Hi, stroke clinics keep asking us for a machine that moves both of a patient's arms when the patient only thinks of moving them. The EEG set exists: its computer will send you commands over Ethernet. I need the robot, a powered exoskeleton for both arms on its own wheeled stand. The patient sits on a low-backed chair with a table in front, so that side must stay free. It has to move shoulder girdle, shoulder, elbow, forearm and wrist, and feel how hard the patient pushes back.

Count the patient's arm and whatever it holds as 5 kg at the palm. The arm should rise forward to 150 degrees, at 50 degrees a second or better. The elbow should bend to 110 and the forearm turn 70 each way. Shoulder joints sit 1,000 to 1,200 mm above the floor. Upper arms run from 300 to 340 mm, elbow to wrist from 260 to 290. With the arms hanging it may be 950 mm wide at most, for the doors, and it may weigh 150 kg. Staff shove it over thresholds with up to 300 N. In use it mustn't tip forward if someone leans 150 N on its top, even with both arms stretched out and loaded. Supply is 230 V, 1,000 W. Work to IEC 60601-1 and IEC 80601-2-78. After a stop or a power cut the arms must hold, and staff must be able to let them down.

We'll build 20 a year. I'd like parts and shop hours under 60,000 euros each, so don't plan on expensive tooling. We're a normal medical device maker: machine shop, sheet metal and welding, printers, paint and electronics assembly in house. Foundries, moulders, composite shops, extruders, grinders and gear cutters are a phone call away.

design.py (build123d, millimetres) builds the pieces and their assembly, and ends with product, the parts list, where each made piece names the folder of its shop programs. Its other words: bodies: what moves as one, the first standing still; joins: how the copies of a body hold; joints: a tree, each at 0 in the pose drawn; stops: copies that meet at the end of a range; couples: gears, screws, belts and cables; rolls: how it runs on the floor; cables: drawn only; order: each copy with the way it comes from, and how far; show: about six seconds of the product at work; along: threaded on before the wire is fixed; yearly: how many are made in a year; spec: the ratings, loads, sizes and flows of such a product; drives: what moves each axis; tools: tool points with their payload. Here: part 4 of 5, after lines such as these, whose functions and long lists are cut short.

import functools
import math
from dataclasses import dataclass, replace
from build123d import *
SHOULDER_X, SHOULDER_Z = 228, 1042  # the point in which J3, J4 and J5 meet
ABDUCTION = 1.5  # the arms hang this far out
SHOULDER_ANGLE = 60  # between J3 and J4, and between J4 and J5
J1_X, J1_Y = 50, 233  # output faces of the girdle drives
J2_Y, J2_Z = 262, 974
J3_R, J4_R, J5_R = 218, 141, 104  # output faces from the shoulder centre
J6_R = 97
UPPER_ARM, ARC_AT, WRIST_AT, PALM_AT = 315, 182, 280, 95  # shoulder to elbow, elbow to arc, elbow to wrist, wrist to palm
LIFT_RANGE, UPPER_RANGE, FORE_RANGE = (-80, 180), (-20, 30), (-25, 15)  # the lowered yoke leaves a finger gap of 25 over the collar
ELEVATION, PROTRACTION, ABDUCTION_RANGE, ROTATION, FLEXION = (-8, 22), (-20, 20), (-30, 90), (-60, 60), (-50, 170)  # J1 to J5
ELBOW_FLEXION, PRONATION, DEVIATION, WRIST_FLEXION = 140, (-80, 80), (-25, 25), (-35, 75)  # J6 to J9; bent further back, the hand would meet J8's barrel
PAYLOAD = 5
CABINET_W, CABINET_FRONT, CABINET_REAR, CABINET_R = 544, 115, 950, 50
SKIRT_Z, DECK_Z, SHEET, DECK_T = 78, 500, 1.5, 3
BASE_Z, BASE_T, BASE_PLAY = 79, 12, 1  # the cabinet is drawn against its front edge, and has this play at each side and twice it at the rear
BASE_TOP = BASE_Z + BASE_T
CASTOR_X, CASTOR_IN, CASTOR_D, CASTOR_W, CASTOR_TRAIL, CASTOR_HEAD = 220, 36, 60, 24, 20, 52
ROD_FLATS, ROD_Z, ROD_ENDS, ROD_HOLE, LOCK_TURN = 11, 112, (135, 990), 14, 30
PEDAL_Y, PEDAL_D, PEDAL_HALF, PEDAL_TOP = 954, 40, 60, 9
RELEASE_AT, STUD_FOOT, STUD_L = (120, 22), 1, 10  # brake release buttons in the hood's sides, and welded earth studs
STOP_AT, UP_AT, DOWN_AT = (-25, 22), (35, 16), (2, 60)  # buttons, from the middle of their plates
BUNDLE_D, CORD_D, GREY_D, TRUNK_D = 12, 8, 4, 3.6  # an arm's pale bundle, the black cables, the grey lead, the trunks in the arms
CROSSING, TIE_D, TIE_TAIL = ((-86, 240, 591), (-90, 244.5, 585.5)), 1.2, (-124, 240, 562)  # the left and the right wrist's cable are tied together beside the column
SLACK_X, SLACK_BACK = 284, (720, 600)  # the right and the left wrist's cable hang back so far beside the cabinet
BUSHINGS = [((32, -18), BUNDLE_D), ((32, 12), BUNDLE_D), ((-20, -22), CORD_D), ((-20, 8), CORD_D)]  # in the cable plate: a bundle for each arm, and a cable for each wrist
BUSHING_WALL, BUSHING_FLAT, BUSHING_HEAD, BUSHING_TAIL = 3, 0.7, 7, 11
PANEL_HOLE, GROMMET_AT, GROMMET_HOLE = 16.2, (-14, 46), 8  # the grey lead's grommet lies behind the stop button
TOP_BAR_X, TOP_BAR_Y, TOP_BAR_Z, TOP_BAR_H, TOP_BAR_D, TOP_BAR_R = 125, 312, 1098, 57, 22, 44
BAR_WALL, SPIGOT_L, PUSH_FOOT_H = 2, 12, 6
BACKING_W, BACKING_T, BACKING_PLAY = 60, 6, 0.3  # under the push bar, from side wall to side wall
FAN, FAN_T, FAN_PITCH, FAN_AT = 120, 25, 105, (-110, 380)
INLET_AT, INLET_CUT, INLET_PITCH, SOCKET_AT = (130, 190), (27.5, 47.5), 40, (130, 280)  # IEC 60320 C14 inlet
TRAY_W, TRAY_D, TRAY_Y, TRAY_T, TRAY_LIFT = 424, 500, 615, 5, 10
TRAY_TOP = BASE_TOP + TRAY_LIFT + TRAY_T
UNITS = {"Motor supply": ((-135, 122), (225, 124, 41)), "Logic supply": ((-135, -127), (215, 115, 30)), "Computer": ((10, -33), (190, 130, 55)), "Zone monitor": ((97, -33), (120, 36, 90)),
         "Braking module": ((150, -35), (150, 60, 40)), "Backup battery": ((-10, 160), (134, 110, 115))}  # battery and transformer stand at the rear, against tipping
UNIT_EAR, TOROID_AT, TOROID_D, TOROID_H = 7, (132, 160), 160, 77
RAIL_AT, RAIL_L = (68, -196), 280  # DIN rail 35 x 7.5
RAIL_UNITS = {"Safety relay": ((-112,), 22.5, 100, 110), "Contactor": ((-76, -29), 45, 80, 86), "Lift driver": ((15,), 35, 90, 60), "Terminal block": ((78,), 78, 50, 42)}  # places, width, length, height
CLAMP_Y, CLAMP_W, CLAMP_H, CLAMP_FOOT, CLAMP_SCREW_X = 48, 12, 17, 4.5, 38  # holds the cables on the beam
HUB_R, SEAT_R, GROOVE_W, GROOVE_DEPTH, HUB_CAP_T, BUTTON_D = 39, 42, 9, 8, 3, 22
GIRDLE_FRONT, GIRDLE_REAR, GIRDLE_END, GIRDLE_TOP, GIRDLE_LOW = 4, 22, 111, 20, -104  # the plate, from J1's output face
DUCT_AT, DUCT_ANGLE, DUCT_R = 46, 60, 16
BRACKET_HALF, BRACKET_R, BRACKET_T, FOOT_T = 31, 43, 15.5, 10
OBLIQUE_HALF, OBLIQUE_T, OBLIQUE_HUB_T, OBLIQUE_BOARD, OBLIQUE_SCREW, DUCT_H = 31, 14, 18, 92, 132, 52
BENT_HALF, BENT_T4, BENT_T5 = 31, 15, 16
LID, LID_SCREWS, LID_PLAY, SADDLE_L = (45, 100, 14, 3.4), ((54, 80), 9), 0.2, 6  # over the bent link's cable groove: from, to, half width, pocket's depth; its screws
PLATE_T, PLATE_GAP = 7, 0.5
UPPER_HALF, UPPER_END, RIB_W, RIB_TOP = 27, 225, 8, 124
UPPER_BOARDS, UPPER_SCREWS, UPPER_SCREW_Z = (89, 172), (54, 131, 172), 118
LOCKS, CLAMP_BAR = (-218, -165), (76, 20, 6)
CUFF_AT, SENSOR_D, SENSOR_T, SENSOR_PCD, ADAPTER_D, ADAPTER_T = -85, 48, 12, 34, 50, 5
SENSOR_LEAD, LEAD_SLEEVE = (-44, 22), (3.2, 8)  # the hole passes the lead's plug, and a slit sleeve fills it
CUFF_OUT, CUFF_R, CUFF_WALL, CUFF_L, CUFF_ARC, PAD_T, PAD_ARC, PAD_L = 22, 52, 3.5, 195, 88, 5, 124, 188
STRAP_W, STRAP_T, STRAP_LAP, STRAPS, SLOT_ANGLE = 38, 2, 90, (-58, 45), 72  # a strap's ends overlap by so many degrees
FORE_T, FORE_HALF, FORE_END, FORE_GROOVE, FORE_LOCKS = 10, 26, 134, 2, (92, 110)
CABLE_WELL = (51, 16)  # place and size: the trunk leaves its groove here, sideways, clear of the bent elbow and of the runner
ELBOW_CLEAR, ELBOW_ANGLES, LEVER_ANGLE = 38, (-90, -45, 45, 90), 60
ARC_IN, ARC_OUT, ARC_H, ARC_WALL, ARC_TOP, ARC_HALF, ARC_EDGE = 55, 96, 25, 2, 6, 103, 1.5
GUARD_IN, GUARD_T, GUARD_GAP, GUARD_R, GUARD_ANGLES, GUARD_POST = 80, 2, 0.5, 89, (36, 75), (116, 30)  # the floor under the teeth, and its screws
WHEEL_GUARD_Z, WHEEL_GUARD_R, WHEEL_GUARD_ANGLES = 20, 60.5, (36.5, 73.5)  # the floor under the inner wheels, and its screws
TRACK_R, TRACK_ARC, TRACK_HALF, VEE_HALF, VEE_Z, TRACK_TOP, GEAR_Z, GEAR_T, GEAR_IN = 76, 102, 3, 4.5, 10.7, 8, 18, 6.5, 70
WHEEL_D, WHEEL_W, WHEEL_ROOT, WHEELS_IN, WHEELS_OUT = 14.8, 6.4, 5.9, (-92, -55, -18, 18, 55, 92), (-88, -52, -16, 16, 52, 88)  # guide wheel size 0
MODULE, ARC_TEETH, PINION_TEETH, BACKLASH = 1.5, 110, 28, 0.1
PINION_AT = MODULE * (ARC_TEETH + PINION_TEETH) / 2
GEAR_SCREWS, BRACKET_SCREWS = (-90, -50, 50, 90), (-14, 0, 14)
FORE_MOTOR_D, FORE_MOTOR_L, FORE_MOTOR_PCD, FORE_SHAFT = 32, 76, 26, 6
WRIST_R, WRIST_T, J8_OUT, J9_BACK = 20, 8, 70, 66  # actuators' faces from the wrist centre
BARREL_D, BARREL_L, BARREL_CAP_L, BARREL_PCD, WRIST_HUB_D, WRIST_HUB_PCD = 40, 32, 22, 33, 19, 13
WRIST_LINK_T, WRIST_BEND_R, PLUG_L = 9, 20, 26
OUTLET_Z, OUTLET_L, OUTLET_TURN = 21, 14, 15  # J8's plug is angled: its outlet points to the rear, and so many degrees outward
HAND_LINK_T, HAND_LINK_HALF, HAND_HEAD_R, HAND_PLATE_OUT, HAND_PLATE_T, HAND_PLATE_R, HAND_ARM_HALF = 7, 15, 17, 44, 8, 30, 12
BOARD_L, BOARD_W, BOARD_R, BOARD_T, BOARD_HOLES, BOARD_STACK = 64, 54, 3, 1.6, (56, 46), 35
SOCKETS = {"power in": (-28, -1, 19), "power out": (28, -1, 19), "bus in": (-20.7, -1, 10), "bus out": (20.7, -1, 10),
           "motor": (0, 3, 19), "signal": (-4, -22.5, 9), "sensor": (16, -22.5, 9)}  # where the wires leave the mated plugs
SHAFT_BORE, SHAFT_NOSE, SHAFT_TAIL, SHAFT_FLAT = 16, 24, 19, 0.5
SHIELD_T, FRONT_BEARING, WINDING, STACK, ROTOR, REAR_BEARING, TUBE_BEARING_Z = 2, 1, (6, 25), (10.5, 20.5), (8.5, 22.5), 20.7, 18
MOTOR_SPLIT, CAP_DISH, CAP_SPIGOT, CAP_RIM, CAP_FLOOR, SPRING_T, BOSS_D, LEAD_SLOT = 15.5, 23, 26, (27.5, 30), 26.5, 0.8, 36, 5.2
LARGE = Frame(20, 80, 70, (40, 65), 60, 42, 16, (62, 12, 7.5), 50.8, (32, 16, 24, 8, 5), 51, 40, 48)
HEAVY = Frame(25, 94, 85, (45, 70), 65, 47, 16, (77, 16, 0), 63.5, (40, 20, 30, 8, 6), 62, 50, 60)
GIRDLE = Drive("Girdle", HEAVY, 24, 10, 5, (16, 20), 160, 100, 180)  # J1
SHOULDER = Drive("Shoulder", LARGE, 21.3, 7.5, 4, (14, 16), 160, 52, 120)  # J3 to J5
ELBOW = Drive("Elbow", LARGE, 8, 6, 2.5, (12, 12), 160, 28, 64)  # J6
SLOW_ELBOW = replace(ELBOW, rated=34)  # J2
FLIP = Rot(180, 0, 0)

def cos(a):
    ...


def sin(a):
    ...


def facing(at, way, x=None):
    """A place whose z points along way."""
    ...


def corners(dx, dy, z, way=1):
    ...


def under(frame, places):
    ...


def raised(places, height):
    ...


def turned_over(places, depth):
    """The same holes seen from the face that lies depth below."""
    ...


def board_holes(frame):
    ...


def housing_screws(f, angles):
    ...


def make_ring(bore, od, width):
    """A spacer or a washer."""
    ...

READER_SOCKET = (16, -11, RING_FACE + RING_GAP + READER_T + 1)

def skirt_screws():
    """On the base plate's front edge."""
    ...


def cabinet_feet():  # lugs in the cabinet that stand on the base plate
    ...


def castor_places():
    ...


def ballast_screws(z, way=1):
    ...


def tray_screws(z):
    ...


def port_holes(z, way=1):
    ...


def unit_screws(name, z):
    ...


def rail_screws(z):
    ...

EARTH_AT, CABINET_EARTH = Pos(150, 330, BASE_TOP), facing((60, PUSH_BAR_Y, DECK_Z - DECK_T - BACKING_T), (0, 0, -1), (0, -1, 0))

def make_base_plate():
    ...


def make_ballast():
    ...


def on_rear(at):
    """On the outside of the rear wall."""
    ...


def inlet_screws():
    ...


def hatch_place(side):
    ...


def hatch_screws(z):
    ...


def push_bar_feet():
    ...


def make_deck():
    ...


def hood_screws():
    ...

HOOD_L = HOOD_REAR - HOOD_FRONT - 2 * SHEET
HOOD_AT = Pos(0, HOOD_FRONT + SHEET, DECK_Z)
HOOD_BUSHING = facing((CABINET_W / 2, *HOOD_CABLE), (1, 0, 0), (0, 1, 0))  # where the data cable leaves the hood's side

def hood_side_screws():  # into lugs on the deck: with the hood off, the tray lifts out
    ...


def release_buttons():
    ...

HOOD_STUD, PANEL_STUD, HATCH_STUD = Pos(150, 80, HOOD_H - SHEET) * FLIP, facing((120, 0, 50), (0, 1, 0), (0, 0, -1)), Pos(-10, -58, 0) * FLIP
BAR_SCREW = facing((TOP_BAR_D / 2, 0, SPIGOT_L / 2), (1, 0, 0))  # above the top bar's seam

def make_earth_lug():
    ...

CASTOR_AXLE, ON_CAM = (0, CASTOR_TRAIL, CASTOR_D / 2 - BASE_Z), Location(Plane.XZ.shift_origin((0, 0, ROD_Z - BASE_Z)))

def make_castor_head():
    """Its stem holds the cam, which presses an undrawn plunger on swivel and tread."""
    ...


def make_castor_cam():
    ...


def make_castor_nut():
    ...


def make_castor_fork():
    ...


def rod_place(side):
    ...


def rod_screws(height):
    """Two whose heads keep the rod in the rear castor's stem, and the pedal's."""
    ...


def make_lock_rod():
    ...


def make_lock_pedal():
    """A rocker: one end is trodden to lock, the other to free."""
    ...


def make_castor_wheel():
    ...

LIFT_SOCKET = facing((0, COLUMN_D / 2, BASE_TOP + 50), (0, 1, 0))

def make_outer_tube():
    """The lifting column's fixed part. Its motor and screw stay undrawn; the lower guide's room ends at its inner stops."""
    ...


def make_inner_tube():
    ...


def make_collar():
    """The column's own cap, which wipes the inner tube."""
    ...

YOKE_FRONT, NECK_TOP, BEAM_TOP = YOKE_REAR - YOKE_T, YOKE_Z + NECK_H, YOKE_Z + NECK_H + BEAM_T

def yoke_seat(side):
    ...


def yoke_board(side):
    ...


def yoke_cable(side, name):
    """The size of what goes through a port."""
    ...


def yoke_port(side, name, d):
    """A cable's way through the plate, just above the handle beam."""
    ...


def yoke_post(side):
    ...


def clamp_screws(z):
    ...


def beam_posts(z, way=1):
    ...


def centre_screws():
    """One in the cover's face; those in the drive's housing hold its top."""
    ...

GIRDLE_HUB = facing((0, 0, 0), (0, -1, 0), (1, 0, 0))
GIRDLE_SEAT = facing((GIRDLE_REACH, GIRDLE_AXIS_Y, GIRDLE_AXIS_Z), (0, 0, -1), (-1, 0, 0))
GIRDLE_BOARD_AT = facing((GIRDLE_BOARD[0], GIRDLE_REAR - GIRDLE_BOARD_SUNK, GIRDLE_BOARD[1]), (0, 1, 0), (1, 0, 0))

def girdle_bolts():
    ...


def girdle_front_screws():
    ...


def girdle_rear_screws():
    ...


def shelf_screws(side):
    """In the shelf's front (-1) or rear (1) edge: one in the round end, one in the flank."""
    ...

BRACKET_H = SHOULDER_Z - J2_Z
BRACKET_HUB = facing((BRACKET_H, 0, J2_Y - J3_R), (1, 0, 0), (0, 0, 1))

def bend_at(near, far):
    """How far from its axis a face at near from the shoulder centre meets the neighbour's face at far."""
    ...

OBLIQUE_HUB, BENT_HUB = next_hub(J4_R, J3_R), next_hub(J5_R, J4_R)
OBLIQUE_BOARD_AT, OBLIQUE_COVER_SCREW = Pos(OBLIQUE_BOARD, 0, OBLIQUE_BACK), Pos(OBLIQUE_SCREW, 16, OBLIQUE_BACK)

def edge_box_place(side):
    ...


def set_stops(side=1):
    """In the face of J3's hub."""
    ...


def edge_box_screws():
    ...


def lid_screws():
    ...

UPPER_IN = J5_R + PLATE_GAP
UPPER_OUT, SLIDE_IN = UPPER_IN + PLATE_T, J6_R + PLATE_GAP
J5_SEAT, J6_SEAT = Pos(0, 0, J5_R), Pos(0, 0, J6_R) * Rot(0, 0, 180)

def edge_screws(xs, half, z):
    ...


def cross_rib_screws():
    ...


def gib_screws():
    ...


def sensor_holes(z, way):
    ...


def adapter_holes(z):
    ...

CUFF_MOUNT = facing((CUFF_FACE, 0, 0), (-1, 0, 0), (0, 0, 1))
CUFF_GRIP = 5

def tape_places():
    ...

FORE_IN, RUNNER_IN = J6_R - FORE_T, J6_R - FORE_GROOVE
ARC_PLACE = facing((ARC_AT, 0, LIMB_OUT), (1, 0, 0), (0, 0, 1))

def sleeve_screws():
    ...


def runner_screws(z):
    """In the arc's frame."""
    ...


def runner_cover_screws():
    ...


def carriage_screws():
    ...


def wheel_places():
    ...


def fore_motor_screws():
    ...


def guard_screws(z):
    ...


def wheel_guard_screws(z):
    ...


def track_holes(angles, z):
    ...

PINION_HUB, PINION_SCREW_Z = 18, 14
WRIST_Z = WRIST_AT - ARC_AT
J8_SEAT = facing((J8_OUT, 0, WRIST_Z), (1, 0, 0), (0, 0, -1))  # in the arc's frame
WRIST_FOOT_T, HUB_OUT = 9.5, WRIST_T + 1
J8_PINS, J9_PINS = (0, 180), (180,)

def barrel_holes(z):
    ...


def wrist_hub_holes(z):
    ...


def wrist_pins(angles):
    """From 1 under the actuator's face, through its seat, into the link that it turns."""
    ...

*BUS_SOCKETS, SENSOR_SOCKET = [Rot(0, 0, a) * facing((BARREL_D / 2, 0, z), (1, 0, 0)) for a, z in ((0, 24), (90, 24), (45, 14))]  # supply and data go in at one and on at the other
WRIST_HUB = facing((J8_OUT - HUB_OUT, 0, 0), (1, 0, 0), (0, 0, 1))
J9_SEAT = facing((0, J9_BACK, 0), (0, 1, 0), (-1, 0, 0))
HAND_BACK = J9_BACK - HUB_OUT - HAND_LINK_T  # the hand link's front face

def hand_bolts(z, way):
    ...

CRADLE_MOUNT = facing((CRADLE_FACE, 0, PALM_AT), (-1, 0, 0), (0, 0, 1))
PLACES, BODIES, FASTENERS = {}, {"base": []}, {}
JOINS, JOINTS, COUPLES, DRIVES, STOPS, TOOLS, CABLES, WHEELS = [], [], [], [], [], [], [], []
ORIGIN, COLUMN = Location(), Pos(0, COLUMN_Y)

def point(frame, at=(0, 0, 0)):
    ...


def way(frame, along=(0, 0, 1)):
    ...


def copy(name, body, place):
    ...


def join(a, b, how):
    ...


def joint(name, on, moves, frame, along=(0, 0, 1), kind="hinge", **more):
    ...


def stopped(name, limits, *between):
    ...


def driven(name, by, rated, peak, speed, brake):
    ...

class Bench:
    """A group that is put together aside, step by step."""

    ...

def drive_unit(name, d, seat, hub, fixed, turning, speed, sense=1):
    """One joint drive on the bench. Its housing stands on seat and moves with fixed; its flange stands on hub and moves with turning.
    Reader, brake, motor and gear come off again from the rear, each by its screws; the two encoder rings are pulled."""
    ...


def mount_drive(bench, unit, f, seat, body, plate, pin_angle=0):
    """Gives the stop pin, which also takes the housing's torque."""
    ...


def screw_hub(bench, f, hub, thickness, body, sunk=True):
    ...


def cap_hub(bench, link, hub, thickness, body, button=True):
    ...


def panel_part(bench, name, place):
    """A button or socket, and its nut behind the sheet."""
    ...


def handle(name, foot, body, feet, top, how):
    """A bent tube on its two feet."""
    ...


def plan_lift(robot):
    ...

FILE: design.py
def plan_electrics():
    tray, on_tray = Bench("tray"), Pos(0, TRAY_Y, TRAY_TOP)
    tray.put("Tray", "base", ORIGIN)
    for name, (at, _) in UNITS.items():
        tray.put(name, "base", on_tray * Pos(*at))
        tray.screw("Cap screw", 4, 6, "base", under(on_tray * Pos(*at), unit_screws(name, 2)))
    tray.put("Isolating transformer", "base", on_tray * Pos(*TOROID_AT))
    tray.bolt("Cap screw", 8, 90, [on_tray * Pos(*TOROID_AT, TOROID_H)], TOROID_H + TRAY_T)
    on_rail = on_tray * Pos(*RAIL_AT)
    rail = tray.put("DIN rail", "base", on_rail)
    tray.screw("Cap screw", 4, 6, "base", under(on_rail, rail_screws(1)))
    for name, (places, *_) in RAIL_UNITS.items():
        for x in places:
            join(tray.put(name, "base", on_rail * Pos(x, 0)), rail, "snap")
    return tray


HOOD_ENDS = [HOOD_AT, HOOD_AT * Pos(0, HOOD_L) * Rot(0, 0, 180)]


def plan_hood():
    hood = Bench("hood")
    sheet = hood.put("Hood", "base", HOOD_AT)
    hood.earth(sheet, HOOD_AT * HOOD_STUD)
    for k, end in enumerate(HOOD_ENDS, 1):
        for lug in hood.put_all("Hood lug", "base", under(end, raised(hood_screws(), -SHEET))):
            join(lug, sheet, "weld")
        panel = Bench(f"hood panel {k}")
        panel.earth(panel.put("Hood panel", "base", end), end * PANEL_STUD)
        hood.take(panel, end, (0, -1, 0), 30)
        hood.screw("Button screw", 4, 12, "base", under(end, hood_screws()))
    for place in under(HOOD_AT, release_buttons()):
        panel_part(hood, "Release button", place)
    join(hood.put("Cord bushing", "base", HOOD_AT * HOOD_BUSHING, travel=20), sheet, "snap")
    return hood


def plan_cabinet():
    cabinet = Bench("cabinet")
    deck = cabinet.put("Deck", "base", ORIGIN)
    front, rear, backing = [cabinet.put(name, "base", ORIGIN, (0, 0, -1)) for name in ("Front shell", "Rear shell", "Backing bar")]
    lugs = cabinet.bring([copy("Hood lug", "base", place) for place in under(HOOD_AT, raised(hood_side_screws(), -SHEET))])
    feet = cabinet.put_all("Hood lug", "base", turned_over(cabinet_feet(), 0))
    for a, b in ((front, rear), (backing, rear), *zip(feet, (front, rear) * 2), *[(piece, deck) for piece in (front, rear, backing, *lugs)]):
        join(a, b, "weld")
    cabinet.take(handle("Push bar", "Push bar foot", "base", push_bar_feet(), DECK_Z + PUSH_FOOT_H, "weld"))
    cabinet.screw("Cap screw", 8, 25, "base", turned_over(push_bar_feet(), DECK_T + BACKING_T))
    cabinet.put("Earth lug", "base", CABINET_EARTH)
    cabinet.screw("Cap screw", 5, 6, "base", [CABINET_EARTH], -1)
    cabinet.put("Fan", "base", on_rear(FAN_AT) * Pos(0, 0, -SHEET), (0, 0, -1))
    cabinet.bolt("Button screw", 4, 30, under(on_rear(FAN_AT), corners(FAN_PITCH, FAN_PITCH, 0)), SHEET + FAN_T)
    cabinet.put("Mains inlet", "base", on_rear(INLET_AT))
    cabinet.bolt("Button screw", 3, 8, under(on_rear(INLET_AT), raised(inlet_screws(), 3)), 3 + SHEET)
    panel_part(cabinet, "Data socket", on_rear(SOCKET_AT))
    for name, side, buttons in (("Stop plate", -1, [("Stop button", STOP_AT), ("Lift button", UP_AT)]), ("Cable plate", 1, [("Lift button", DOWN_AT)])):
        plate, top = Bench(name.lower()), hatch_place(side) * Pos(0, 0, SHEET)
        sheet = plate.put(name, "base", hatch_place(side))
        plate.earth(sheet, hatch_place(side) * HATCH_STUD)
        for button, at in buttons:
            panel_part(plate, button, top * Pos(*at))
        if side < 0:
            plate.put("Small grommet", "base", top * Pos(*GROMMET_AT), travel=20)
        for at, d in BUSHINGS * (side > 0):
            join(plate.put("Bundle bushing" if d == BUNDLE_D else "Cord bushing", "base", top * Pos(*at), travel=20), sheet, "snap")
        cabinet.take(plate, travel=70)
        cabinet.screw("Button screw", 3, 8, "base", under(top, hatch_screws(0)))
    return cabinet


def plan_base():
    robot = Bench("robot")
    robot.put("Base plate", "base", ORIGIN)
    locks, cams = {-1: "right castor lock", 1: "left castor lock"}, {}
    for k, place in enumerate(castor_places(), 1):
        fork, wheel, lock = f"castor {k}", f"wheel {k}", locks[(-1) ** k]
        *cams[lock], _, tyre = robot.bring([copy("Castor cam", lock, place), copy("Castor head", "base", place), copy("Castor fork", fork, place), copy("Castor wheel", wheel, place)], place, (0, 0, -1), 60)
        robot.put("Castor nut", "base", place * Pos(0, 0, BASE_T))
        joint(fork, "base", fork, place)
        joint(wheel, fork, wheel, place * Pos(*CASTOR_AXLE), (1, 0, 0))
        WHEELS.append([wheel, tyre])
    for side, lock in locks.items():
        robot.put("Lock rod", lock, rod_place(side), travel=ROD_ENDS[1] - ROD_ENDS[0])
        robot.screw("Cap screw", 4, 12, lock, under(rod_place(side), rod_screws(ROD_FLATS / 2)[:2]))
        joint(lock, "base", lock, rod_place(side) * Pos(0, 0, CABINET_REAR - CASTOR_IN), range=[0, LOCK_TURN], holds_by=cams[lock])
        stopped(lock, (0, LOCK_TURN), *cams[lock])
    robot.put("Ballast", "base", ORIGIN)
    robot.screw("Cap screw", 8, 25, "base", ballast_screws(BASE_Z, -1))
    robot.put_all("Tray spacer", "base", tray_screws(BASE_TOP))
    robot.put("Earth lug", "base", EARTH_AT)
    robot.screw("Cap screw", 5, 12, "base", [EARTH_AT], -1)
    plan_lift(robot)
    robot.take(plan_cabinet(), travel=820)
    robot.screw("Button screw", 4, 12, "base", skirt_screws(), -SHEET)
    robot.screw("Cap screw", 4, 25, "base", turned_over(cabinet_feet(), BASE_T))
    for side, lock in locks.items():
        robot.put("Lock pedal", lock, rod_place(side))
        robot.screw("Cap screw", 4, 12, lock, under(rod_place(side), rod_screws(PEDAL_TOP)[2:]))
    robot.take(plan_electrics(), travel=650)
    robot.screw("Cap screw", 5, 25, "base", tray_screws(TRAY_TOP))
    robot.take(plan_hood(), travel=250)
    robot.screw("Cover screw", 4, 12, "base", under(HOOD_AT, hood_side_screws()))
    robot.put("Yoke", "yoke", COLUMN)
    robot.screw("Cap screw", 8, 70, "yoke", under(COLUMN, port_holes(NECK_TOP)[0::2]), 12)
    robot.put("Handle beam", "yoke", COLUMN, (0, 1, 0))
    robot.screw("Cap screw", 8, 90, "yoke", under(COLUMN, port_holes(BEAM_TOP)[1::2]))
    robot.put("Cable clamp", "yoke", COLUMN)
    robot.screw("Cap screw", 4, 12, "yoke", under(COLUMN, clamp_screws(BEAM_TOP + CLAMP_FOOT)))
    return robot


def plan_top_bar(robot):
    bar = handle("Top bar", "Top bar post", "yoke", under(COLUMN, beam_posts(BEAM_TOP)), TOP_BAR_Z, "glue")
    bar.screw("Cover screw", 3, 8, "yoke", [Pos(TOP_BAR_X, TOP_BAR_Y, TOP_BAR_Z) * BAR_SCREW])
    robot.take(bar, travel=200)
    robot.screw("Cap screw", 8, 25, "yoke", under(COLUMN, beam_posts(NECK_TOP, -1)))


class Arm:
    """The frames of one arm. side is 1 for the patient's left, which lies toward +x."""

    def __init__(self, side):
        self.side, self.hand = side, "left" if side > 0 else "right"
        self.centre = Vector(side * SHOULDER_X, 0, SHOULDER_Z)
        hang, lean = Pos(self.centre) * Rot(0, -side * ABDUCTION, 0), cos(SHOULDER_ANGLE)
        back, oblique, out, down = [Vector(way(hang, v)) for v in ((0, 1, 0), (side * lean, lean, math.sqrt(1 - 2 * lean ** 2)), (side, 0, 0), (0, 0, -1))]
        self.yoke, self.girdle = COLUMN * yoke_seat(side), Pos(side * J1_X, J1_Y, SHOULDER_Z)
        self.shelf = self.on_girdle([GIRDLE_SEAT])[0]
        self.bracket = facing(self.centre + back * J3_R, back, (0, 0, -1))
        self.oblique = facing(self.centre + oblique * J4_R, oblique, back - oblique * lean)
        self.bent = facing(self.centre + out * J5_R, out, oblique - out * lean)
        self.upper = facing(self.centre, out, down)
        self.elbow = self.upper * Pos(UPPER_ARM, 0, 0)
        self.cuff = self.elbow * facing((CUFF_AT, 0, CUFF_OUT), (1, 0, 0), (0, 0, 1))
        self.arc = self.elbow * ARC_PLACE
        self.cradle = self.arc * Pos(0, 0, WRIST_Z)
        self.wrist = facing(wrist := self.cradle.position, out.cross(back), out)
        self.hand_link = facing(wrist + back * (HAND_BACK + HAND_LINK_T / 2), out.cross(down), out)
        self.hand_plate = facing(wrist + down * PALM_AT + out * HAND_PLATE_OUT, out, back)
        self.j8, self.j9 = self.arc * J8_SEAT, self.wrist * J9_SEAT * Rot(0, 0, 135 + 45 * side)
        self.j8_plug = facing(point(self.j8 * BUS_SOCKETS[0]), -down, back * cos(OUTLET_TURN) + out * sin(OUTLET_TURN))
        self.cord_socket, self.loop_socket = under(self.j9, BUS_SOCKETS[::-side])  # they point down and outward
        self.boards = {1: COLUMN * yoke_board(side) * Pos(0, 0, BOARD_T + BOARD_STACK), 2: COLUMN * yoke_board(side), 3: self.on_girdle([GIRDLE_BOARD_AT])[0], 4: self.oblique * OBLIQUE_BOARD_AT,
                       **{k: self.upper * Pos(x, 0, RIB_TOP) for k, x in enumerate(UPPER_BOARDS, 5)}}  # of J1 to J6

    def __call__(self, name):
        """A body or joint of this arm."""
        return name if name == "yoke" else f"{self.hand} {name}"

    def on_girdle(self, places):
        """The right girdle is the left one's mirror image."""
        flip = lambda v: (self.side * v[0], v[1], v[2])
        return [self.girdle * facing(flip(point(p)), flip(way(p)), flip(way(p, (1, 0, 0)))) for p in places]

    def piece(self, name):
        return f"{self.hand.capitalize()} {name}"

    def link(self, name):
        """A link whose stops are handed: the left one goes by the plain name."""
        return name if self.side > 0 else self.piece(name.lower())

    def axis(self, name, on, moves, frame, sense, limits):
        joint(self(name), self(on), self(moves), frame, (0, 0, sense), range=list(limits))

    def drive(self, name, d, seat, hub, on, moves, sense, limits, speed, on_moving=False):
        self.axis(name, on, moves, seat, sense, limits)
        fixed, turning = (moves, on) if on_moving else (on, moves)
        return drive_unit(self(name), d, seat, hub, self(fixed), self(turning), speed, -sense if on_moving else sense)

    def setting(self, name, on, moves, frame, limits, rail, screws, held):
        joint(self(name), self(on), self(moves), frame, (1, 0, 0), "slide", range=list(limits), holds_by=held)
        for at, screw in zip(limits, screws):
            stopped(self(name), [at], screw, rail)


def plan_girdle(robot, arm):
    s, body, (hub,) = arm.side, arm("girdle"), arm.on_girdle([GIRDLE_HUB])
    j1_pin = mount_drive(robot, arm.drive("elevation", GIRDLE, arm.yoke, hub, "yoke", "girdle", s, ELEVATION, 30), HEAVY, arm.yoke, "yoke", "Yoke-1", 90 * s)
    robot.put("Driver board", "yoke", arm.boards[2], travel=30)
    robot.put_all("Board standoff", "yoke", raised(board_holes(arm.boards[2]), BOARD_T))
    robot.board("yoke", arm.boards[1])
    robot.put("Cover post", "yoke", COLUMN * yoke_post(s))
    robot.cover("Centre cover", "yoke", arm.yoke, under(arm.yoke, centre_screws()))

    girdle = Bench(body)
    stopped(arm("elevation"), ELEVATION, j1_pin, girdle.put(arm.piece("girdle plate"), body, arm.girdle))
    shelf = girdle.put("Girdle shelf", body, arm.shelf, (0, s, 0))
    girdle.screw("Cap screw", 8, 25, body, arm.on_girdle(girdle_bolts()), 8.2)
    j2_pin = mount_drive(girdle, arm.drive("protraction", SLOW_ELBOW, arm.shelf, arm.bracket * BRACKET_HUB, "girdle", "bracket", s, PROTRACTION, 30), LARGE, arm.shelf, body, shelf, -90 * s)
    girdle.board(body, arm.boards[3])
    robot.take(girdle, along=(0, 1, 0), travel=25)
    screw_hub(robot, HEAVY, hub, GIRDLE_REAR, body)
    robot.cover(arm.piece("girdle front"), body, arm.girdle, arm.on_girdle(girdle_front_screws() + under(GIRDLE_SEAT, shelf_screws(-1))), (0, -1, 0), 40)
    robot.cover(arm.piece("girdle rear"), body, arm.girdle, arm.on_girdle(girdle_rear_screws() + under(GIRDLE_SEAT, shelf_screws(1)[:1])), (0, 1, 0), 70)
    return j2_pin


def plan_shoulder(robot, arm, j2_pin):
    s, j3_hub, j4_hub = arm.side, arm.oblique * OBLIQUE_HUB, arm.bent * BENT_HUB
    body = arm("bracket")
    bracket = robot.put("Shoulder bracket", body, arm.bracket, (-1, 0, 0), 30)
    stopped(arm("protraction"), PROTRACTION, j2_pin, bracket)
    screw_hub(robot, LARGE, arm.bracket * BRACKET_HUB, FOOT_T, body, sunk=False)
    j3_pin = mount_drive(robot, arm.drive("abduction", SHOULDER, arm.bracket, j3_hub, "bracket", "oblique link", -s, ABDUCTION_RANGE, 60), LARGE, arm.bracket, body, bracket, 90 * s)
    robot.cover("Bracket cover", body, arm.bracket, under(arm.bracket, housing_screws(LARGE, (-135, 135))))

    body, edge_box = arm("oblique link"), arm.oblique * edge_box_place(-s)
    oblique = Bench(body)
    link = oblique.put(arm.link("Oblique link"), body, arm.oblique)
    stopped(arm("abduction"), ABDUCTION_RANGE, j3_pin, link)
    j4_pin = mount_drive(oblique, arm.drive("rotation", SHOULDER, arm.oblique, j4_hub, "oblique link", "bent link", -s, ROTATION, 60), LARGE, arm.oblique, body, link)
    oblique.board(body, arm.boards[4])
    oblique.cover("Top drum", body, arm.oblique, under(arm.oblique, housing_screws(LARGE, (-135, 135)) + [OBLIQUE_COVER_SCREW]))
    oblique.cover("Edge box", body, edge_box, under(edge_box, edge_box_screws()), travel=30)
    robot.take(oblique, j3_hub, (0, 0, -1), 40)
    screw_hub(robot, LARGE, j3_hub, OBLIQUE_HUB_T, body)
    cap_hub(robot, link, j3_hub, OBLIQUE_HUB_T, body)
    robot.screw("Set screw", 6, 12, body, under(j3_hub, set_stops(s)))  # with a nylon patch, so that they stay as set

    body = arm("bent link")
    link = robot.put(arm.link("Bent link"), body, arm.bent, way(BENT_HUB, (0, 0, -1)), 40)
    stopped(arm("rotation"), ROTATION, j4_pin, link)
    screw_hub(robot, LARGE, j4_hub, BENT_T4, body)
    cap_hub(robot, link, j4_hub, BENT_T4, body, button=False)
    return link


def force_sensor(bench, name, body, frame, screws, sunk):
    """frame: on the face that carries it, z into that face."""
    bench.put(name, body, frame * FLIP)
    bench.screw("Cap screw", 3, 10, body, under(frame, sensor_holes(screws, 1)), sunk)
    bench.put("Sensor adapter", body, frame * FLIP * Pos(0, 0, SENSOR_T))


def plan_upper_arm(robot, arm, bent_link):
    s, upper, lower, j5, j6 = arm.side, arm("upper arm"), arm("elbow slide"), arm.upper * J5_SEAT, arm.elbow * J6_SEAT
    slide = Bench(lower)
    carrier = slide.put("Elbow slide", lower, arm.elbow)
    j6_pin = mount_drive(slide, arm.drive("elbow", ELBOW, j6, arm.elbow * Pos(0, 0, J6_R), "elbow slide", "forearm", -s, (0, ELBOW_FLEXION), 90), LARGE, j6, lower, carrier)
    join(slide.put("Lead sleeve", lower, arm.elbow * Pos(SENSOR_LEAD[0], -s * SENSOR_LEAD[1], SLIDE_IN), travel=20), carrier, "glue")
    force_sensor(slide, "Cuff sensor", lower, arm.elbow * Pos(CUFF_AT, 0, SLIDE_IN), PLATE_T, 3.2)

    limb = Bench(upper)
    plate = limb.put("Upper arm plate", upper, arm.upper)
    j5_pin = mount_drive(limb, arm.drive("flexion", SHOULDER, j5, arm.bent, "bent link", "upper arm", -s, FLEXION, 60, on_moving=True), LARGE, j5, upper, plate)
    stopped(arm("flexion"), FLEXION, j5_pin, bent_link)
    limb.take(slide, arm.upper, (1, 0, 0), 180)
    limb.screw("Set screw", 3, 6, lower, under(arm.elbow, gib_screws()), -0.05)
    limb.put("Clamp bar", lower, arm.elbow * Pos(sum(LOCKS) / 2, 0, UPPER_OUT))
    thumb, lever = [arm.elbow * Pos(x, 0, SLIDE_IN) * FLIP for x in LOCKS]
    locks = [limb.put("Thumb screw", lower, thumb), limb.put("Clamping lever", lower, lever * Rot(0, 0, LEVER_ANGLE)) if s < 0 else limb.screw("Hex screw", 6, 20, lower, [lever])[0]]  # a spanner reaches it behind the cuff
    arm.setting("upper arm length", "upper arm", "elbow slide", arm.upper * Pos(UPPER_END, 0, UPPER_IN), UPPER_RANGE, plate, locks, [carrier, plate])
    for k in (5, 6):
        limb.board(upper, arm.boards[k])
    limb.cover("Elbow cover", lower, arm.elbow, under(j6, housing_screws(LARGE, ELBOW_ANGLES)) + under(arm.elbow, cross_rib_screws()))
    limb.cover("Upper arm cover", upper, arm.upper, under(j5, housing_screws(LARGE, (-90, 90))) + under(arm.upper, edge_screws(UPPER_SCREWS, UPPER_HALF, UPPER_SCREW_Z)))
    robot.take(limb, arm.upper, travel=60)
    screw_hub(robot, LARGE, arm.bent, BENT_T5, arm("bent link"))
    cap_hub(robot, bent_link, arm.bent, BENT_T5, arm("bent link"))
    robot.cover("Cable lid", arm("bent link"), arm.bent, under(arm.bent, lid_screws()))
    return j6_pin


def plan_cuff(robot, arm):
    lower = arm("elbow slide")
    shell = robot.put("Cuff shell", lower, arm.cuff, (-1, 0, 0), 30)
    robot.screw("Cap screw", 3, 16, lower, under(arm.cuff * CUFF_MOUNT, adapter_holes(CUFF_GRIP)), travel=80)
    tapes = [robot.bring([copy("Loop tape", lower, place), copy("Hook tape", lower, place)], place, (-1, 0, 0), 20) for place in under(arm.cuff, tape_places())]
    pad = robot.put("Cuff pad", lower, arm.cuff, (-1, 0, 0))
    for loop, hook in tapes:
        join(hook, shell, "glue")
        join(loop, pad, "sew")
    for z in STRAPS:
        join(robot.thread("Cuff strap", lower, arm.cuff * Pos(0, 0, z)), shell, "linked")


def wrist_actuator(bench, arm, name, on, moves, seat, sense, limits, plugs, hub):
    case, output, *_ = bench.bring([copy("Wrist actuator", arm(on), seat), copy("Wrist actuator output", arm(moves), hub), *[copy(plug, arm(on), place) for plug, place in plugs]], seat)
    bench.screw("Cap screw", 2.5, 10, arm(on), under(seat, barrel_holes(-WRIST_T)), 3)
    join(bench.put("Barrel cap", arm(on), seat * Pos(0, 0, BARREL_L), travel=25), case, "glue")
    arm.axis(name, on, moves, seat, sense, limits)
    driven(arm(name), [case, output], 6, 11, 90, True)


def press_pins(bench, body, link, places):
    pins = bench.put_all("Wrist stop pin", body, places, travel=20)
    for pin in pins:
        join(pin, link, "press")
    return pins[0]


def plan_hand(arm):
    body = arm("hand")
    hand = Bench(body)
    hand.put("Hand plate", body, arm.hand_plate)
    force_sensor(hand, "Hand sensor", body, arm.hand_plate, HAND_PLATE_T, 4.2)
    cradle = hand.put("Hand cradle", body, arm.cradle, (-1, 0, 0))
    hand.screw("Cap screw", 3, 16, body, under(arm.cradle * CRADLE_MOUNT, adapter_holes(CUFF_GRIP)), travel=30)
    join(hand.thread("Hand sleeve", body, arm.cradle), cradle, "linked")
    TOOLS.append({"on": cradle, "at": point(arm.cradle, (0, 0, PALM_AT)), "payload_kg": PAYLOAD})
    return hand

def plan_wrist(bench, arm):
    s, body, j9 = arm.side, arm("hand"), arm.wrist * J9_SEAT
    bracket = bench.put("Wrist bracket", arm("arc"), arm.arc)
    for length, angles in ((25, BRACKET_SCREWS[::2]), (30, BRACKET_SCREWS[1:2])):
        bench.screw("Cap screw", 3, length, arm("arc"), under(arm.arc, track_holes(angles, GEAR_Z + GEAR_T + WRIST_FOOT_T)))
    pin = press_pins(bench, arm("arc"), bracket, under(arm.j8, wrist_pins(J8_PINS)))
    wrist_actuator(bench, arm, "wrist deviation", "arc", "wrist link", arm.j8 * Rot(0, 0, -45 - 45 * s), -s, DEVIATION, [("Angled wrist plug", arm.j8_plug)], arm.j8)  # its spare sockets face the rear
    link = bench.put("Wrist link", arm("wrist link"), arm.wrist, (-1, 0, 0))
    stopped(arm("wrist deviation"), DEVIATION, pin, link)
    bench.screw("Cap screw", 2.5, 12, arm("wrist link"), under(arm.wrist * WRIST_HUB, wrist_hub_holes(-WRIST_LINK_T)), 3)
    pin = press_pins(bench, arm("wrist link"), link, under(j9, wrist_pins(J9_PINS)))
    wrist_actuator(bench, arm, "wrist flexion", "wrist link", "hand", arm.j9, s, WRIST_FLEXION, [("Cord plug", arm.cord_socket), ("Wrist plug", arm.loop_socket), ("Wrist plug", arm.j9 * SENSOR_SOCKET)], j9)
    link = bench.put("Hand link", body, arm.hand_link, (0, 0, -s), 20)
    stopped(arm("wrist flexion"), WRIST_FLEXION, pin, link)
    bench.screw("Cap screw", 2.5, 12, body, under(j9, wrist_hub_holes(-HUB_OUT - HAND_LINK_T)))
    join(bench.put("Wrist ring", body, j9 * Pos(0, 0, -HUB_OUT - HAND_LINK_T) * FLIP, travel=12), link, "glue")
    bench.take(plan_hand(arm), along=(0, -1, 0), travel=60)
    bench.screw("Cap screw", 4, 16, body, under(arm.hand_link, hand_bolts(s * HAND_LINK_T / 2, s)))


def plan_forearm(robot, arm, j6_pin):
    fore, body, arc, pinion, motor = arm("forearm"), arm("forearm runner"), arm("arc"), arm("pinion"), arm.arc * Pos(PINION_AT, 0)
    in_mesh, carriage = motor * Rot(0, 0, 180 / PINION_TEETH), Bench(body)
    carriage.put("Arc housing", body, arm.arc)
    runner = carriage.put(arm.link("Forearm runner"), body, arm.elbow, (-1, 0, 0))
    carriage.screw("Cap screw", 4, 16, body, under(arm.arc, runner_screws(ARC_TOP)), travel=40)
    by = carriage.bring([copy("Forearm motor", body, motor), copy("Forearm motor shaft", pinion, in_mesh)], motor, (0, 0, -1))
    carriage.screw("Cap screw", 3, 12, body, under(arm.arc, fore_motor_screws()), travel=40)
    about, wheels = {"at": point(arm.arc), "axis": way(arm.arc)}, list(zip(under(arm.arc, wheel_places()), WHEELS_IN + WHEELS_OUT))
    middle, ends = [place for place, angle in wheels if abs(angle) < 180 - TRACK_ARC], [(place, angle) for place, angle in wheels if abs(angle) > 180 - TRACK_ARC]
    carriage.put_all("Guide wheel", body, middle)
    carriage.screw("Button screw", 4, 12, body, middle, -WHEEL_W, 40)
    carriage.put("Arc track", arc, arm.arc, travel=40, turn={**about, "angle": 180})
    for place, angle in ends:  # the end wheels are rolled in along the track
        carriage.put("Guide wheel", body, place, turn={**about, "angle": math.copysign(25, angle)})
    carriage.screw("Button screw", 4, 12, body, [place for place, _ in ends], -WHEEL_W, 40)
    gear = carriage.put("Arc gear", arc, arm.arc)
    carriage.screw("Cap screw", 3, 12, arc, under(arm.arc, track_holes(GEAR_SCREWS, GEAR_Z + GEAR_T)), 3.2)
    wheel = carriage.put("Pinion", pinion, in_mesh)
    carriage.screw("Set screw", 4, 6, pinion, [in_mesh * facing((FORE_SHAFT / 2 - SHAFT_FLAT + 6, 0, PINION_SCREW_Z), (1, 0, 0))])
    carriage.put("Gear guard", body, arm.arc, travel=30)
    carriage.put("Wheel guard", body, arm.arc, travel=30)
    carriage.screw("Button screw", 3, 8, body, under(arm.arc, guard_screws(ARC_H + GUARD_T) + wheel_guard_screws(WHEEL_GUARD_Z + GUARD_T)))
    carriage.cover("Forearm cover", body, arm.elbow, under(arm.elbow, runner_cover_screws()) + under(arm.arc, carriage_screws()))
    plan_wrist(carriage, arm)
    arm.axis("forearm rotation", "forearm runner", "arc", arm.arc * Pos(0, 0, VEE_Z), arm.side, PRONATION)
    joint(pinion, body, pinion, motor, (0, 0, arm.side))
    COUPLES.append({"follows": pinion, "drive": arm("forearm rotation"), "ratio": -ARC_TEETH / PINION_TEETH, "between": [wheel, gear]})
    driven(arm("forearm rotation"), by, 5.5, 8, 90, True)

    hub, limb = arm.elbow * Pos(0, 0, J6_R), Bench(fore)
    link = limb.put(arm.link("Forearm link"), fore, arm.elbow)
    stopped(arm("elbow"), (0, ELBOW_FLEXION), j6_pin, link)
    limb.cover(arm.piece("forearm sleeve"), fore, arm.elbow, under(arm.elbow, sleeve_screws()))
    limb.take(carriage, arm.elbow, (1, 0, 0))
    locks = limb.screw("Button screw", 5, 16, body, [arm.elbow * Pos(x, 0, FORE_IN) * FLIP for x in FORE_LOCKS])
    arm.setting("forearm length", "forearm", "forearm runner", arm.elbow * Pos(FORE_END, 0, RUNNER_IN), FORE_RANGE, link, locks, [runner, link])
    robot.take(limb, path=[way(arm.elbow, (0, 0, -5.5)), [0, -250, 0]])
    screw_hub(robot, LARGE, hub, FORE_T, fore)
    cap_hub(robot, link, hub, FORE_T, fore)


ROBOT, ARMS = plan_base(), [Arm(1), Arm(-1)]
for each in ARMS:
    shoulder = plan_shoulder(ROBOT, each, plan_girdle(ROBOT, each))
    plan_forearm(ROBOT, each, plan_upper_arm(ROBOT, each, shoulder))
    plan_cuff(ROBOT, each)
plan_top_bar(ROBOT)


# ================================================================ cables
LEADS, BEND = 2.4, 3.3  # a sensor lead's diameter, and the bend radius in diameters
RUBBER, SLEEVING, GREY_LEAD, EARTH = "black rubber", "#b9b0bd plastic", "#55565a rubber", "green plastic"
# In the arms: diameter, place in a drive's bore, and how far behind the drive it is bent over. Power and bus are the trunks from board to board.
LANES = {"power": (TRUNK_D, -3.3, 1.6, 3.7), "bus": (TRUNK_D, -3, -2.2, 3.7), "motor": (3.4, 0.2, 3.9, 4.8), "signal": (LEADS, 1.4, -3.6, 3.7)}
TRUNKS = ("power", "bus")
PAST_J4 = {"power": ((41.6, 9, 35), (66, 9, 35), (90, 9, 46.7)), "bus": ((40, 14, 33), (70, 15, 33), (100, 15, 36)),
           "motor": ((36, -22.5, 31), (62, -22, 31), (72, -17, 44.7)), "signal": ((40.2, -14, 26), (58, -19, 26), (68, -23, 32))}  # down the drive's side, and into the duct
RISING, FALLING = (0, 0, 1), (0, 0, -1)


def cable(d, finish, *legs):
    CABLES.append({"d": d, "finish": finish, "through": [stop for leg in legs for stop in leg]})


def laid(body, frame, d, *bends):
    """Straight runs from corner to corner, with round bends."""
    spots = [Vector(p) for p in bends]
    runs = [(b - a).normalized() for a, b in zip(spots, spots[1:])]
    stops = [(spots[0], runs[0])]
    for spot, before, after in zip(spots[1:], runs, runs[1:]):
        back = BEND * d * math.tan(math.radians(before.get_angle(after)) / 2)
        if (spot - before * back - stops[-1][0]).dot(before) > 0.5:
            stops.append((spot - before * back, before))
        stops.append((spot + after * back, after))
    if (spots[-1] - stops[-1][0]).dot(runs[-1]) > 0.5:
        stops.append((spots[-1], runs[-1]))
    return [[body, point(frame, spot), way(frame, run)] for spot, run in stops]


def hung(body, frame, first, last, *spots):
    """A free loop through spots; it starts along first and ends along last."""
    spots = [Vector(p) for p in spots]
    runs = [first, *[(b - a).normalized() + (c - b).normalized() for a, b, c in zip(spots, spots[1:], spots[2:])], last]
    return [[body, point(frame, spot), way(frame, Vector(run).normalized())] for spot, run in zip(spots, runs)]


def backward(leg):
    return [[body, spot, [-v for v in run]] for body, spot, run in leg[::-1]]


def seen(frame, other, *spots):
    """Spots of another frame, in this one."""
    return [point(frame.inverse() * other, spot) for spot in spots]


def plugged(body, frame, d, board, socket, *corners, rise=0):
    """Through corners, on to above a board's socket (level, unless rise is given), and down into it."""
    x, y, z = SOCKETS[socket]
    level = z + rise if rise else seen(board, frame, corners[-1])[0][2]
    return laid(body, frame, d, *corners, *seen(frame, board, (x, y, level), (x, y, z)))


def from_bore(d, lane, *then):
    """A cable's first corners, out of the rear of a drive's bore, in which it twists; then is as for over_rear."""
    _, u, v, behind = LANES[lane]
    return over_rear([(u, v, d.end_z - 12), (u, v, d.end_z + behind)], *then)


def from_drive(d, lane, *then):
    """A trunk out of a drive's bore, or a lead out of its winding or its encoder's socket."""
    r, (x, y, z) = d.frame.lead_r, READER_SOCKET
    leads = {"signal": [(x, y, d.shield_z + CAP_FLOOR + z)], "motor": [(r, 0, d.shield_z + WINDING[1]), (r, 0, d.shield_z + WINDING[1] + 12)]}
    return over_rear(leads.get(lane) or from_bore(d, lane), *then)


def over_rear(start, x=None, y=None, down_to=None):
    """start, across the drive's rear as far as x and y, and down its side."""
    across = [] if x is None else [(x, start[-1][1] if y is None else y, start[-1][2])]
    return start + across + ([] if down_to is None else [(*across[0][:2], down_to)])


def from_hub(lane, depth, flip=1):
    """Out of a drive's flange."""
    _, u, v, _ = LANES[lane]
    return [(u, flip * v, z) for z in (14, -depth)]


def wire_joints(arm, lane):
    """A trunk from board to board, or one kind of lead from each drive to its board."""
    s, (size, u, v, _), board, (hub,), k = arm.side, LANES[lane], arm.boards, arm.on_girdle([GIRDLE_HUB]), list(LANES).index(lane)
    duct, j3_hub, j5, j6 = arm.shelf * Rot(0, 0, s * DUCT_ANGLE), arm.oblique * OBLIQUE_HUB, arm.upper * J5_SEAT, arm.elbow * J6_SEAT
    inlet, onward = (lane + " in", lane + " out") if lane in TRUNKS else (lane, lane)
    near, far = (inlet, onward)[::s]  # under the centre cover: toward the column and away from it
    low, crest, side_way = 30 + 3.5 * k, 52.5 if lane == "motor" else 46, (2 + 4 * k) * (-1) ** k
    riser = lambda step, top: seen(duct, arm.shelf, (69 + 4 * step, 18 * s, low), (69 + 4 * step, 18 * s, top))
    at_j1 = plugged("yoke", arm.yoke, size, board[1], near, *from_drive(GIRDLE, lane, *[34] * (lane != "motor")))
    at_j3 = laid(arm("bracket"), arm.bracket, size, *from_drive(SHOULDER, lane, crest, -9 if lane == "signal" else v, J2_Y - J3_R + u), (BRACKET_H + 8, v, J2_Y - J3_R + u))
    at_j3 += plugged(arm("girdle"), duct, size, board[3], onward, *from_bore(ELBOW, lane, DUCT_AT + 2 * (k // 2), 1.4 * v, low), *riser(k, -26), rise=BEND * size)
    beside, *along = PAST_J4[lane]
    at_j4 = plugged(arm("oblique link"), arm.oblique, size, board[4], onward, *from_drive(SHOULDER, lane, *beside), *along)
    at_j5 = plugged(arm("upper arm"), j5, size, board[5], inlet, *from_drive(SHOULDER, lane, crest if lane == "motor" else 28), rise=36)
    # The dip behind the elbow drive is slack for the upper arm's length.
    at_j6 = laid(arm("elbow slide"), j6, size, *from_drive(ELBOW, lane, 47 if lane == "motor" else 34), (74, side_way, 24), (86, side_way, 40))
    at_j6 += plugged(arm("upper arm"), arm.upper, size, board[6], onward, (222, -side_way, 146), (211, -side_way, 161))
    if lane not in TRUNKS:
        lead = seen(duct, arm.shelf, *from_drive(ELBOW, lane, *[27] * (lane == "signal")))
        at_j2 = laid(arm("girdle"), duct, size, *over_rear(lead, 45, -5 * s if lane == "motor" else 7 * s, low), *seen(duct, arm.shelf, (68, 16 * s, low)), *riser(k + 5.5, -28), *seen(duct, hub, *from_hub(lane, 47)[::-1]))
        at_j2 += plugged("yoke", arm.yoke, size, board[2], lane, *from_bore(GIRDLE, lane, 48, 3.8 * v, 46))
        for leg in (at_j1, at_j2, at_j3, at_j4, at_j5, at_j6):
            cable(size, RUBBER, leg)
        return
    over = lambda frame, n, socket, rise: seen(frame, board[n], SOCKETS[socket], Vector(SOCKETS[socket]) + Vector(0, 0, rise))
    level, aside = (32.2, 15) if lane == "power" else (24, 8)
    cable(size, RUBBER, plugged("yoke", board[2], size, board[1], far, *over(board[2], 2, far, level - SOCKETS[far][2]), (s * aside, -36, level), (s * aside, -36, level + BOARD_STACK + BOARD_T)))
    cable(size, RUBBER, backward(at_j1), plugged(arm("girdle"), hub, size, board[3], inlet, *from_hub(lane, 51.5 - 10 * k)))
    out_of_groove = (138.8, -v, 46.7) if lane == "power" else (143.2, -v, 39)
    cable(size, RUBBER, backward(at_j3), plugged(arm("oblique link"), arm.oblique, size, board[4], inlet, *seen(arm.oblique, j3_hub, *from_hub(lane, 4)), out_of_groove, (112, -9 - 3 * k, out_of_groove[2])))
    lifted, floor = 4.3, GROOVE_DEPTH - size / 2  # over the link's bend, and under the saddles
    bend, held = (bend_at(J5_R - lifted, J4_R - lifted), -v, -lifted), (LID_SCREWS[0][1] + SADDLE_L, -v, -floor)
    cable(size, RUBBER, backward(at_j4), laid(arm("bent link"), arm.bent, size, *seen(arm.bent, arm.bent * BENT_HUB, *from_hub(lane, lifted)), bend, held, *from_hub(lane, floor, -1)[::-1]), at_j5)
    cable(size, RUBBER, plugged(arm("upper arm"), arm.upper, size, board[6], inlet, *over(arm.upper, 5, onward, 13.5 + 15 * k)))
    if lane == "bus":
        cable(size, RUBBER, backward(at_j6), laid(arm("forearm"), arm.elbow * Pos(0, 0, J6_R), size, *from_hub(lane, 4), (CABLE_WELL[0] - 7, 0, -4), (55, 9 * s, 7), (72, 19 * s, 14)),
              hung(arm("forearm runner"), arm.elbow, (1, 0, 0), (-1, -0.5 * s, 0), (136, 22 * s, 111), (149, 21 * s, 124), (136, 20 * s, 137), (114, 14 * s, 136)))


def wire_arm(arm):
    s = arm.side
    for lane in LANES:
        wire_joints(arm, lane)
    x, y = SENSOR_LEAD[0], -s * SENSOR_LEAD[1]
    cable(LEADS, RUBBER, laid(arm("elbow slide"), arm.elbow, LEADS, (CUFF_AT + 21.2, y / 2, SLIDE_IN - 6.5), (x, y, SLIDE_IN - 6.5), (x, y, 142), (-60, 0.8 * y, 138)),
          plugged(arm("upper arm"), arm.upper, LEADS, arm.boards[6], "sensor", (228, 0.3 * y - 6, 134), (206, -16, 156)))
    tail = (0, 0, PLUG_L)
    # The loop from J8 to J9 is one free bow: over J8's whole range it keeps a radius of five diameters, and stays clear of the gear guard.
    cable(5, RUBBER, hung(arm("arc"), arm.j8_plug, (1, 0, 0), way(arm.j8_plug.inverse() * arm.wrist, (0, 0.9, -0.4 * s)), (OUTLET_L, 0, OUTLET_Z), *seen(arm.j8_plug, arm.wrist, (109, 57, 33 * s))),
          hung(arm("wrist link"), arm.loop_socket, way(arm.loop_socket.inverse() * arm.wrist, (-0.8, 0.3, -0.4 * s)), FALLING, *seen(arm.loop_socket, arm.wrist, (90, 87, 9 * s)), tail))
    cable(LEADS, RUBBER, hung(arm("wrist link"), arm.j9 * SENSOR_SOCKET, RISING, RISING, tail),
          hung(arm("hand"), arm.cradle, (-1, 0, 0.8), (0, s, -0.6), (24, -86 * s, 66), (-20, -88 * s, 104), (0, -76 * s, 130), (30, -54 * s, 126), (38, -21 * s, 107)))


def terminal(name, along=0, which=0):
    """Where wires land on a unit on the tray."""
    if name == "Isolating transformer":
        return (TOROID_AT[0] + along, TRAY_Y + TOROID_AT[1] + 35, TRAY_TOP + TOROID_H)
    if name in UNITS:
        (x, y), (length, _, height) = UNITS[name]
        return (x + along, TRAY_Y + y + 7 - length / 2, TRAY_TOP + height / 2)
    places, _, length, height = RAIL_UNITS[name]
    return (RAIL_AT[0] + places[which] + along / 2, TRAY_Y + RAIL_AT[1] + math.copysign(0.42 * length, along), TRAY_TOP + 0.7 * height)


def down_to(d, end, level, *start):
    """From start across the cabinet at a level, and down onto a terminal."""
    return laid("base", ORIGIN, d, *start, (*start[-1][:2], level), (*end[:2], level), end)


def on_hatch(side, at, z):
    return point(hatch_place(side), (*at, z))


def wire_cabinet():
    block_at, first, second = lambda along: terminal("Terminal block", along), lambda along: terminal("Contactor", along), lambda along: terminal("Contactor", along, 1)
    wires = [(terminal("Isolating transformer", -15), terminal("Motor supply", -40)), (terminal("Isolating transformer", 15), terminal("Logic supply", -30)),
             (terminal("Motor supply", 30), first(8)), (terminal("Logic supply", 45), first(22)), (first(-8), second(8)), (first(-22), second(22)),  # both rails pass both contactors
             (second(-8), block_at(8)), (second(-22), block_at(20)), (second(36), terminal("Braking module")), (second(-36), terminal("Lift driver", 8)),
             (terminal("Logic supply", 30), block_at(32)), (block_at(44), terminal("Computer", 30)), (block_at(56), terminal("Computer", 15)), (block_at(-8), terminal("Safety relay", 6)),
             (terminal("Safety relay", -6), first(36)), (terminal("Safety relay", 18), second(-2)), (terminal("Computer", -30), terminal("Lift driver", 20)),
             (block_at(-30), terminal("Zone monitor", -10)), (terminal("Computer", 48), terminal("Zone monitor")), (terminal("Zone monitor", 10), terminal("Safety relay", 12)),
             (terminal("Logic supply", -45), terminal("Backup battery", -30)), (terminal("Backup battery", 30), first(-32)), (first(-41), second(-14)), (second(-29), block_at(68))]  # the release rail passes the NC contacts
    for k, (a, b) in enumerate(wires):
        cable(5, GREY_LEAD, down_to(5, b, 226 + 5 * k, a))
    for d, start, end, level in ((7, point(on_rear(INLET_AT), (0, 8, -28)), terminal("Isolating transformer"), 300), (3, point(on_rear(INLET_AT), (8, -15, -28)), point(EARTH_AT, (18, 0, 1)), 345),
                                 (5, point(on_rear(SOCKET_AT), (0, 0, -22)), terminal("Computer"), 340), *[(2, point(on_rear(FAN_AT), (x, -59, -FAN_T - SHEET)), terminal("Logic supply", x), 350) for x in (-3, 3)]):
        cable(d, EARTH if d == 3 else GREY_LEAD, down_to(d, end, level, start, (start[0], start[1] - 40, start[2])))
    for k, stud in enumerate((CABINET_EARTH, *[hatch_place(side) * HATCH_STUD * Pos(0, 0, STUD_FOOT) for side in (-1, 1)])):
        x, y, z = point(stud, (17, 0, 1))
        cable(3, EARTH, down_to(3, point(EARTH_AT, (8 + 3 * k, 0, 1)), 432 + 4 * k, (x, y, z), (x, y, 470), (x, 300, 470)))
    hood = point(HOOD_AT * HOOD_STUD, (17, 0, STUD_FOOT + 1))
    cable(3, EARTH, down_to(3, point(EARTH_AT, (16, 0, 1)), 448, hood))
    for k, panel in enumerate(HOOD_ENDS):  # the end panels are earthed from the hood's lug
        start, inside = [point(panel * PANEL_STUD, (17, 0, z)) for z in (STUD_FOOT + 1, 40)]
        end = (hood[0] - 3 - 3 * k, *hood[1:])
        cable(3, EARTH, laid("base", ORIGIN, 3, start, inside, (*end[:2], start[2]), end))
    for k, (side, at, depth, end) in enumerate(((-1, STOP_AT, 30, terminal("Safety relay", -16)), (-1, UP_AT, 28, terminal("Lift driver", -20)), (1, DOWN_AT, 28, terminal("Lift driver", -28)))):
        cable(4, GREY_LEAD, down_to(4, end, 360 + 6 * k, on_hatch(side, at, SHEET - depth)))
    for k, button in enumerate(under(HOOD_AT, release_buttons())):
        cable(4, GREY_LEAD, down_to(4, block_at(62 + 12 * k), 456 + 6 * k, point(button, (0, 0, -28)), point(button, (0, 0, -60))))
    cable(6, RUBBER, down_to(6, terminal("Lift driver", -8), 350, point(COLUMN * LIFT_SOCKET, (0, 0, -4)), point(COLUMN * LIFT_SOCKET, (0, 0, 50))))


def wire_outside(left, right):
    """The loops that hang between the cabinet and what the column carries, long enough for the lift's and the arms' whole range."""
    def riser(k):
        at, d = BUSHINGS[k]
        return backward(down_to(d, terminal("Terminal block", -72 + 17 * k), 420 - 14 * k, on_hatch(1, at, SHEET + BUSHING_HEAD + 1)))

    def port(arm, name, behind=0):
        return Vector(point(COLUMN * yoke_port(arm.side, name, yoke_cable(arm.side, name)), (0, 0, -behind)))

    def to_port(arm):
        """Up behind the neck, over the beam, and through the clamp into the smaller port."""
        s, clamp = arm.side, port(arm, "lead", 76)
        return laid("yoke", ORIGIN, yoke_cable(s, "lead"), (88 * s, 290, 895), (72 * s, 290, clamp.Z + 4), clamp, port(arm, "lead"))

    cable(BUNDLE_D, SLEEVING, riser(0), hung("base", ORIGIN, (-0.4, 0, 1), (-0.6, 0, 1), (198, 212, 555), (163, 210, 609)),
          hung("yoke", ORIGIN, (-0.2, 0, 1), (0, -1, 0), (93, 205, 756), (88, 208, 815), (105, 238, 868), (114, 295, 893), (114, 385, 906), (100, 422, 914), (64, 438, 923), (28, 423, 929), (13, 386, 931),
               port(left, "bundle", 90), port(left, "bundle", 45), port(left, "bundle")))
    cable(BUNDLE_D, SLEEVING, riser(1), hung("base", ORIGIN, RISING, (-0.15, 1, 0.5), (205, 243, 555), (180, 260, 598), (135, 284, 608), (75, 306, 604), (20, 340, 622), (-6, 420, 640)),
          hung("yoke", ORIGIN, (0, 0.2, 1), (0, -1, 0), (-13, 495, 760), (-13, 470, 875), port(right, "bundle", 162), port(right, "bundle", 90), port(right, "bundle")))
    side = HOOD_AT * HOOD_BUSHING
    cable(CORD_D, RUBBER, backward(down_to(CORD_D, terminal("Terminal block", 2), 470, point(side, (0, 0, BUSHING_HEAD + 1)), point(side, (0, 0, -70)))),
          hung("base", ORIGIN, (0, 0, -1), (-0.5, -0.4, 0.8), (312, 592, 488), (302, 580, 420), (296, 540, 385), (296, 502, 425), (298, 505, 530), (272, 495, 600)),
          hung("yoke", ORIGIN, (-0.5, -0.6, 0.8), (-0.4, -0.1, 0.9), (210, 420, 681), (154, 340, 780), (110, 296, 850)), to_port(left))
    cable(GREY_D, GREY_LEAD, backward(down_to(GREY_D, terminal("Terminal block", -2), 384, on_hatch(-1, GROMMET_AT, 4))),  # its slack lies in the cabinet, and pulls out through the grommet
          hung("base", ORIGIN, (0.8, -0.6, 1), (0.2, 0, 1), (-177, 268, 526), (-155, 252, 552), (-134, 240, 600)),
          hung("yoke", ORIGIN, (0.15, 0.1, 1), (0.2, 0.2, 1), (-119, 240, 700), (-102, 260, 822)), to_port(right))
    for arm in (left, right):  # under the centre covers the sheaths end, and the cores go on to the boards
        for lane, name, level, aside in (("power", "bundle", 32.5, 0), ("bus", "lead", 22, 3)):
            size, socket = LANES[lane][0], lane + (" in" if arm.side > 0 else " out")
            cable(size, RUBBER, plugged("yoke", ORIGIN, size, arm.boards[2], socket, port(arm, name), port(arm, name, -level) + Vector(arm.side * aside, 0, 0)))
    above, below = map(Vector, CROSSING)
    knot = facing((above + below) / 2, (below - above).cross(Vector(0.8, 1, 0.3)), below - above)  # the white twine goes aslant round both cables
    turn = [((CORD_D + TIE_D) * cos(a), (0.8 * CORD_D + TIE_D) * sin(a), a / 270) for a in range(-135, 226, 45)]
    cable(TIE_D, "white plastic", hung("base", knot, (1, -1, 0), (1, -1, 0), *turn, *seen(knot, ORIGIN, TIE_TAIL)))
    loops = {right: [(141, 217, 542), (105, 250, 548), (55, 277, 537), (-51, 280, 548), below, (-143, 250, 591), (-210, 220, 577), (-258, 205, 545), (-281, 225, 490)],
             left: [(140, 252, 540), (99, 280, 562), (60, 297, 586), (-3, 300, 631), (-59, 292, 646), (-87, 268, 618), above, (-70, 185, 544), (-28, 138, 522), (38, 130, 508), (111, 138, 510),
                    (187, 160, 520), (229, 165, 534), (272, 162, 526), (300, 180, 478)]}
    for k, ((arm, spots), back) in enumerate(zip(loops.items(), SLACK_BACK), 2):
        slack = [(330, 380), (back - 50, 250), (back, 160), (back - 70, 110), (340, 170), (230, 320)]  # down the cabinet's side and back
        spots = spots + [(arm.side * SLACK_X, y, z) for y, z in slack]
        end = hung(arm("wrist link"), arm.cord_socket, way(arm.cord_socket.inverse() * arm.wrist, (0, -1, 0)), FALLING, *seen(arm.cord_socket, arm.wrist, (10, 135, -arm.side * 92)), (0, 0, PLUG_L))
        cable(CORD_D, RUBBER, riser(k), hung("base", ORIGIN, Vector(spots[1]) - Vector(spots[0]) + Vector(0, 0, 20), Vector(spots[-1]) - Vector(spots[-2]), *spots), end)


for each in ARMS:
    wire_arm(each)
wire_cabinet()
wire_outside(*ARMS)


if __name__ == "__main__":
    assembly = Compound(children=[
        *[place * make_base_plate() for place in PLACES["Base plate"]],  # Base plate
        *[place * make_castor_head() for place in PLACES["Castor head"]],  # Castor head
        *[place * make_castor_cam() for place in PLACES["Castor cam"]],  # Castor cam
        *[place * make_castor_nut() for place in PLACES["Castor nut"]],  # Castor nut
        *[place * make_lock_rod() for place in PLACES["Lock rod"]],  # Lock rod
        *[place * make_lock_pedal() for place in PLACES["Lock pedal"]],  # Lock pedal
        *[place * make_castor_fork() for place in PLACES["Castor fork"]],  # Castor fork
        *[place * make_castor_wheel() for place in PLACES["Castor wheel"]],  # Castor wheel
        *[place * make_ballast() for place in PLACES["Ballast"]],  # Ballast
        *[place * make_ring(5.3, 10, TRAY_LIFT) for place in PLACES["Tray spacer"]],  # Tray spacer
        *[place * make_earth_lug() for place in PLACES["Earth lug"]],  # Earth lug
        *[place * make_outer_tube() for place in PLACES["Outer tube"]],  # Outer tube
        *[place * make_collar() for place in PLACES["Collar"]],  # Collar
        *[place * make_inner_tube() for place in PLACES["Inner tube"]],  # Inner tube
        *[place * make_deck() for place in PLACES["Deck"]],  # Deck
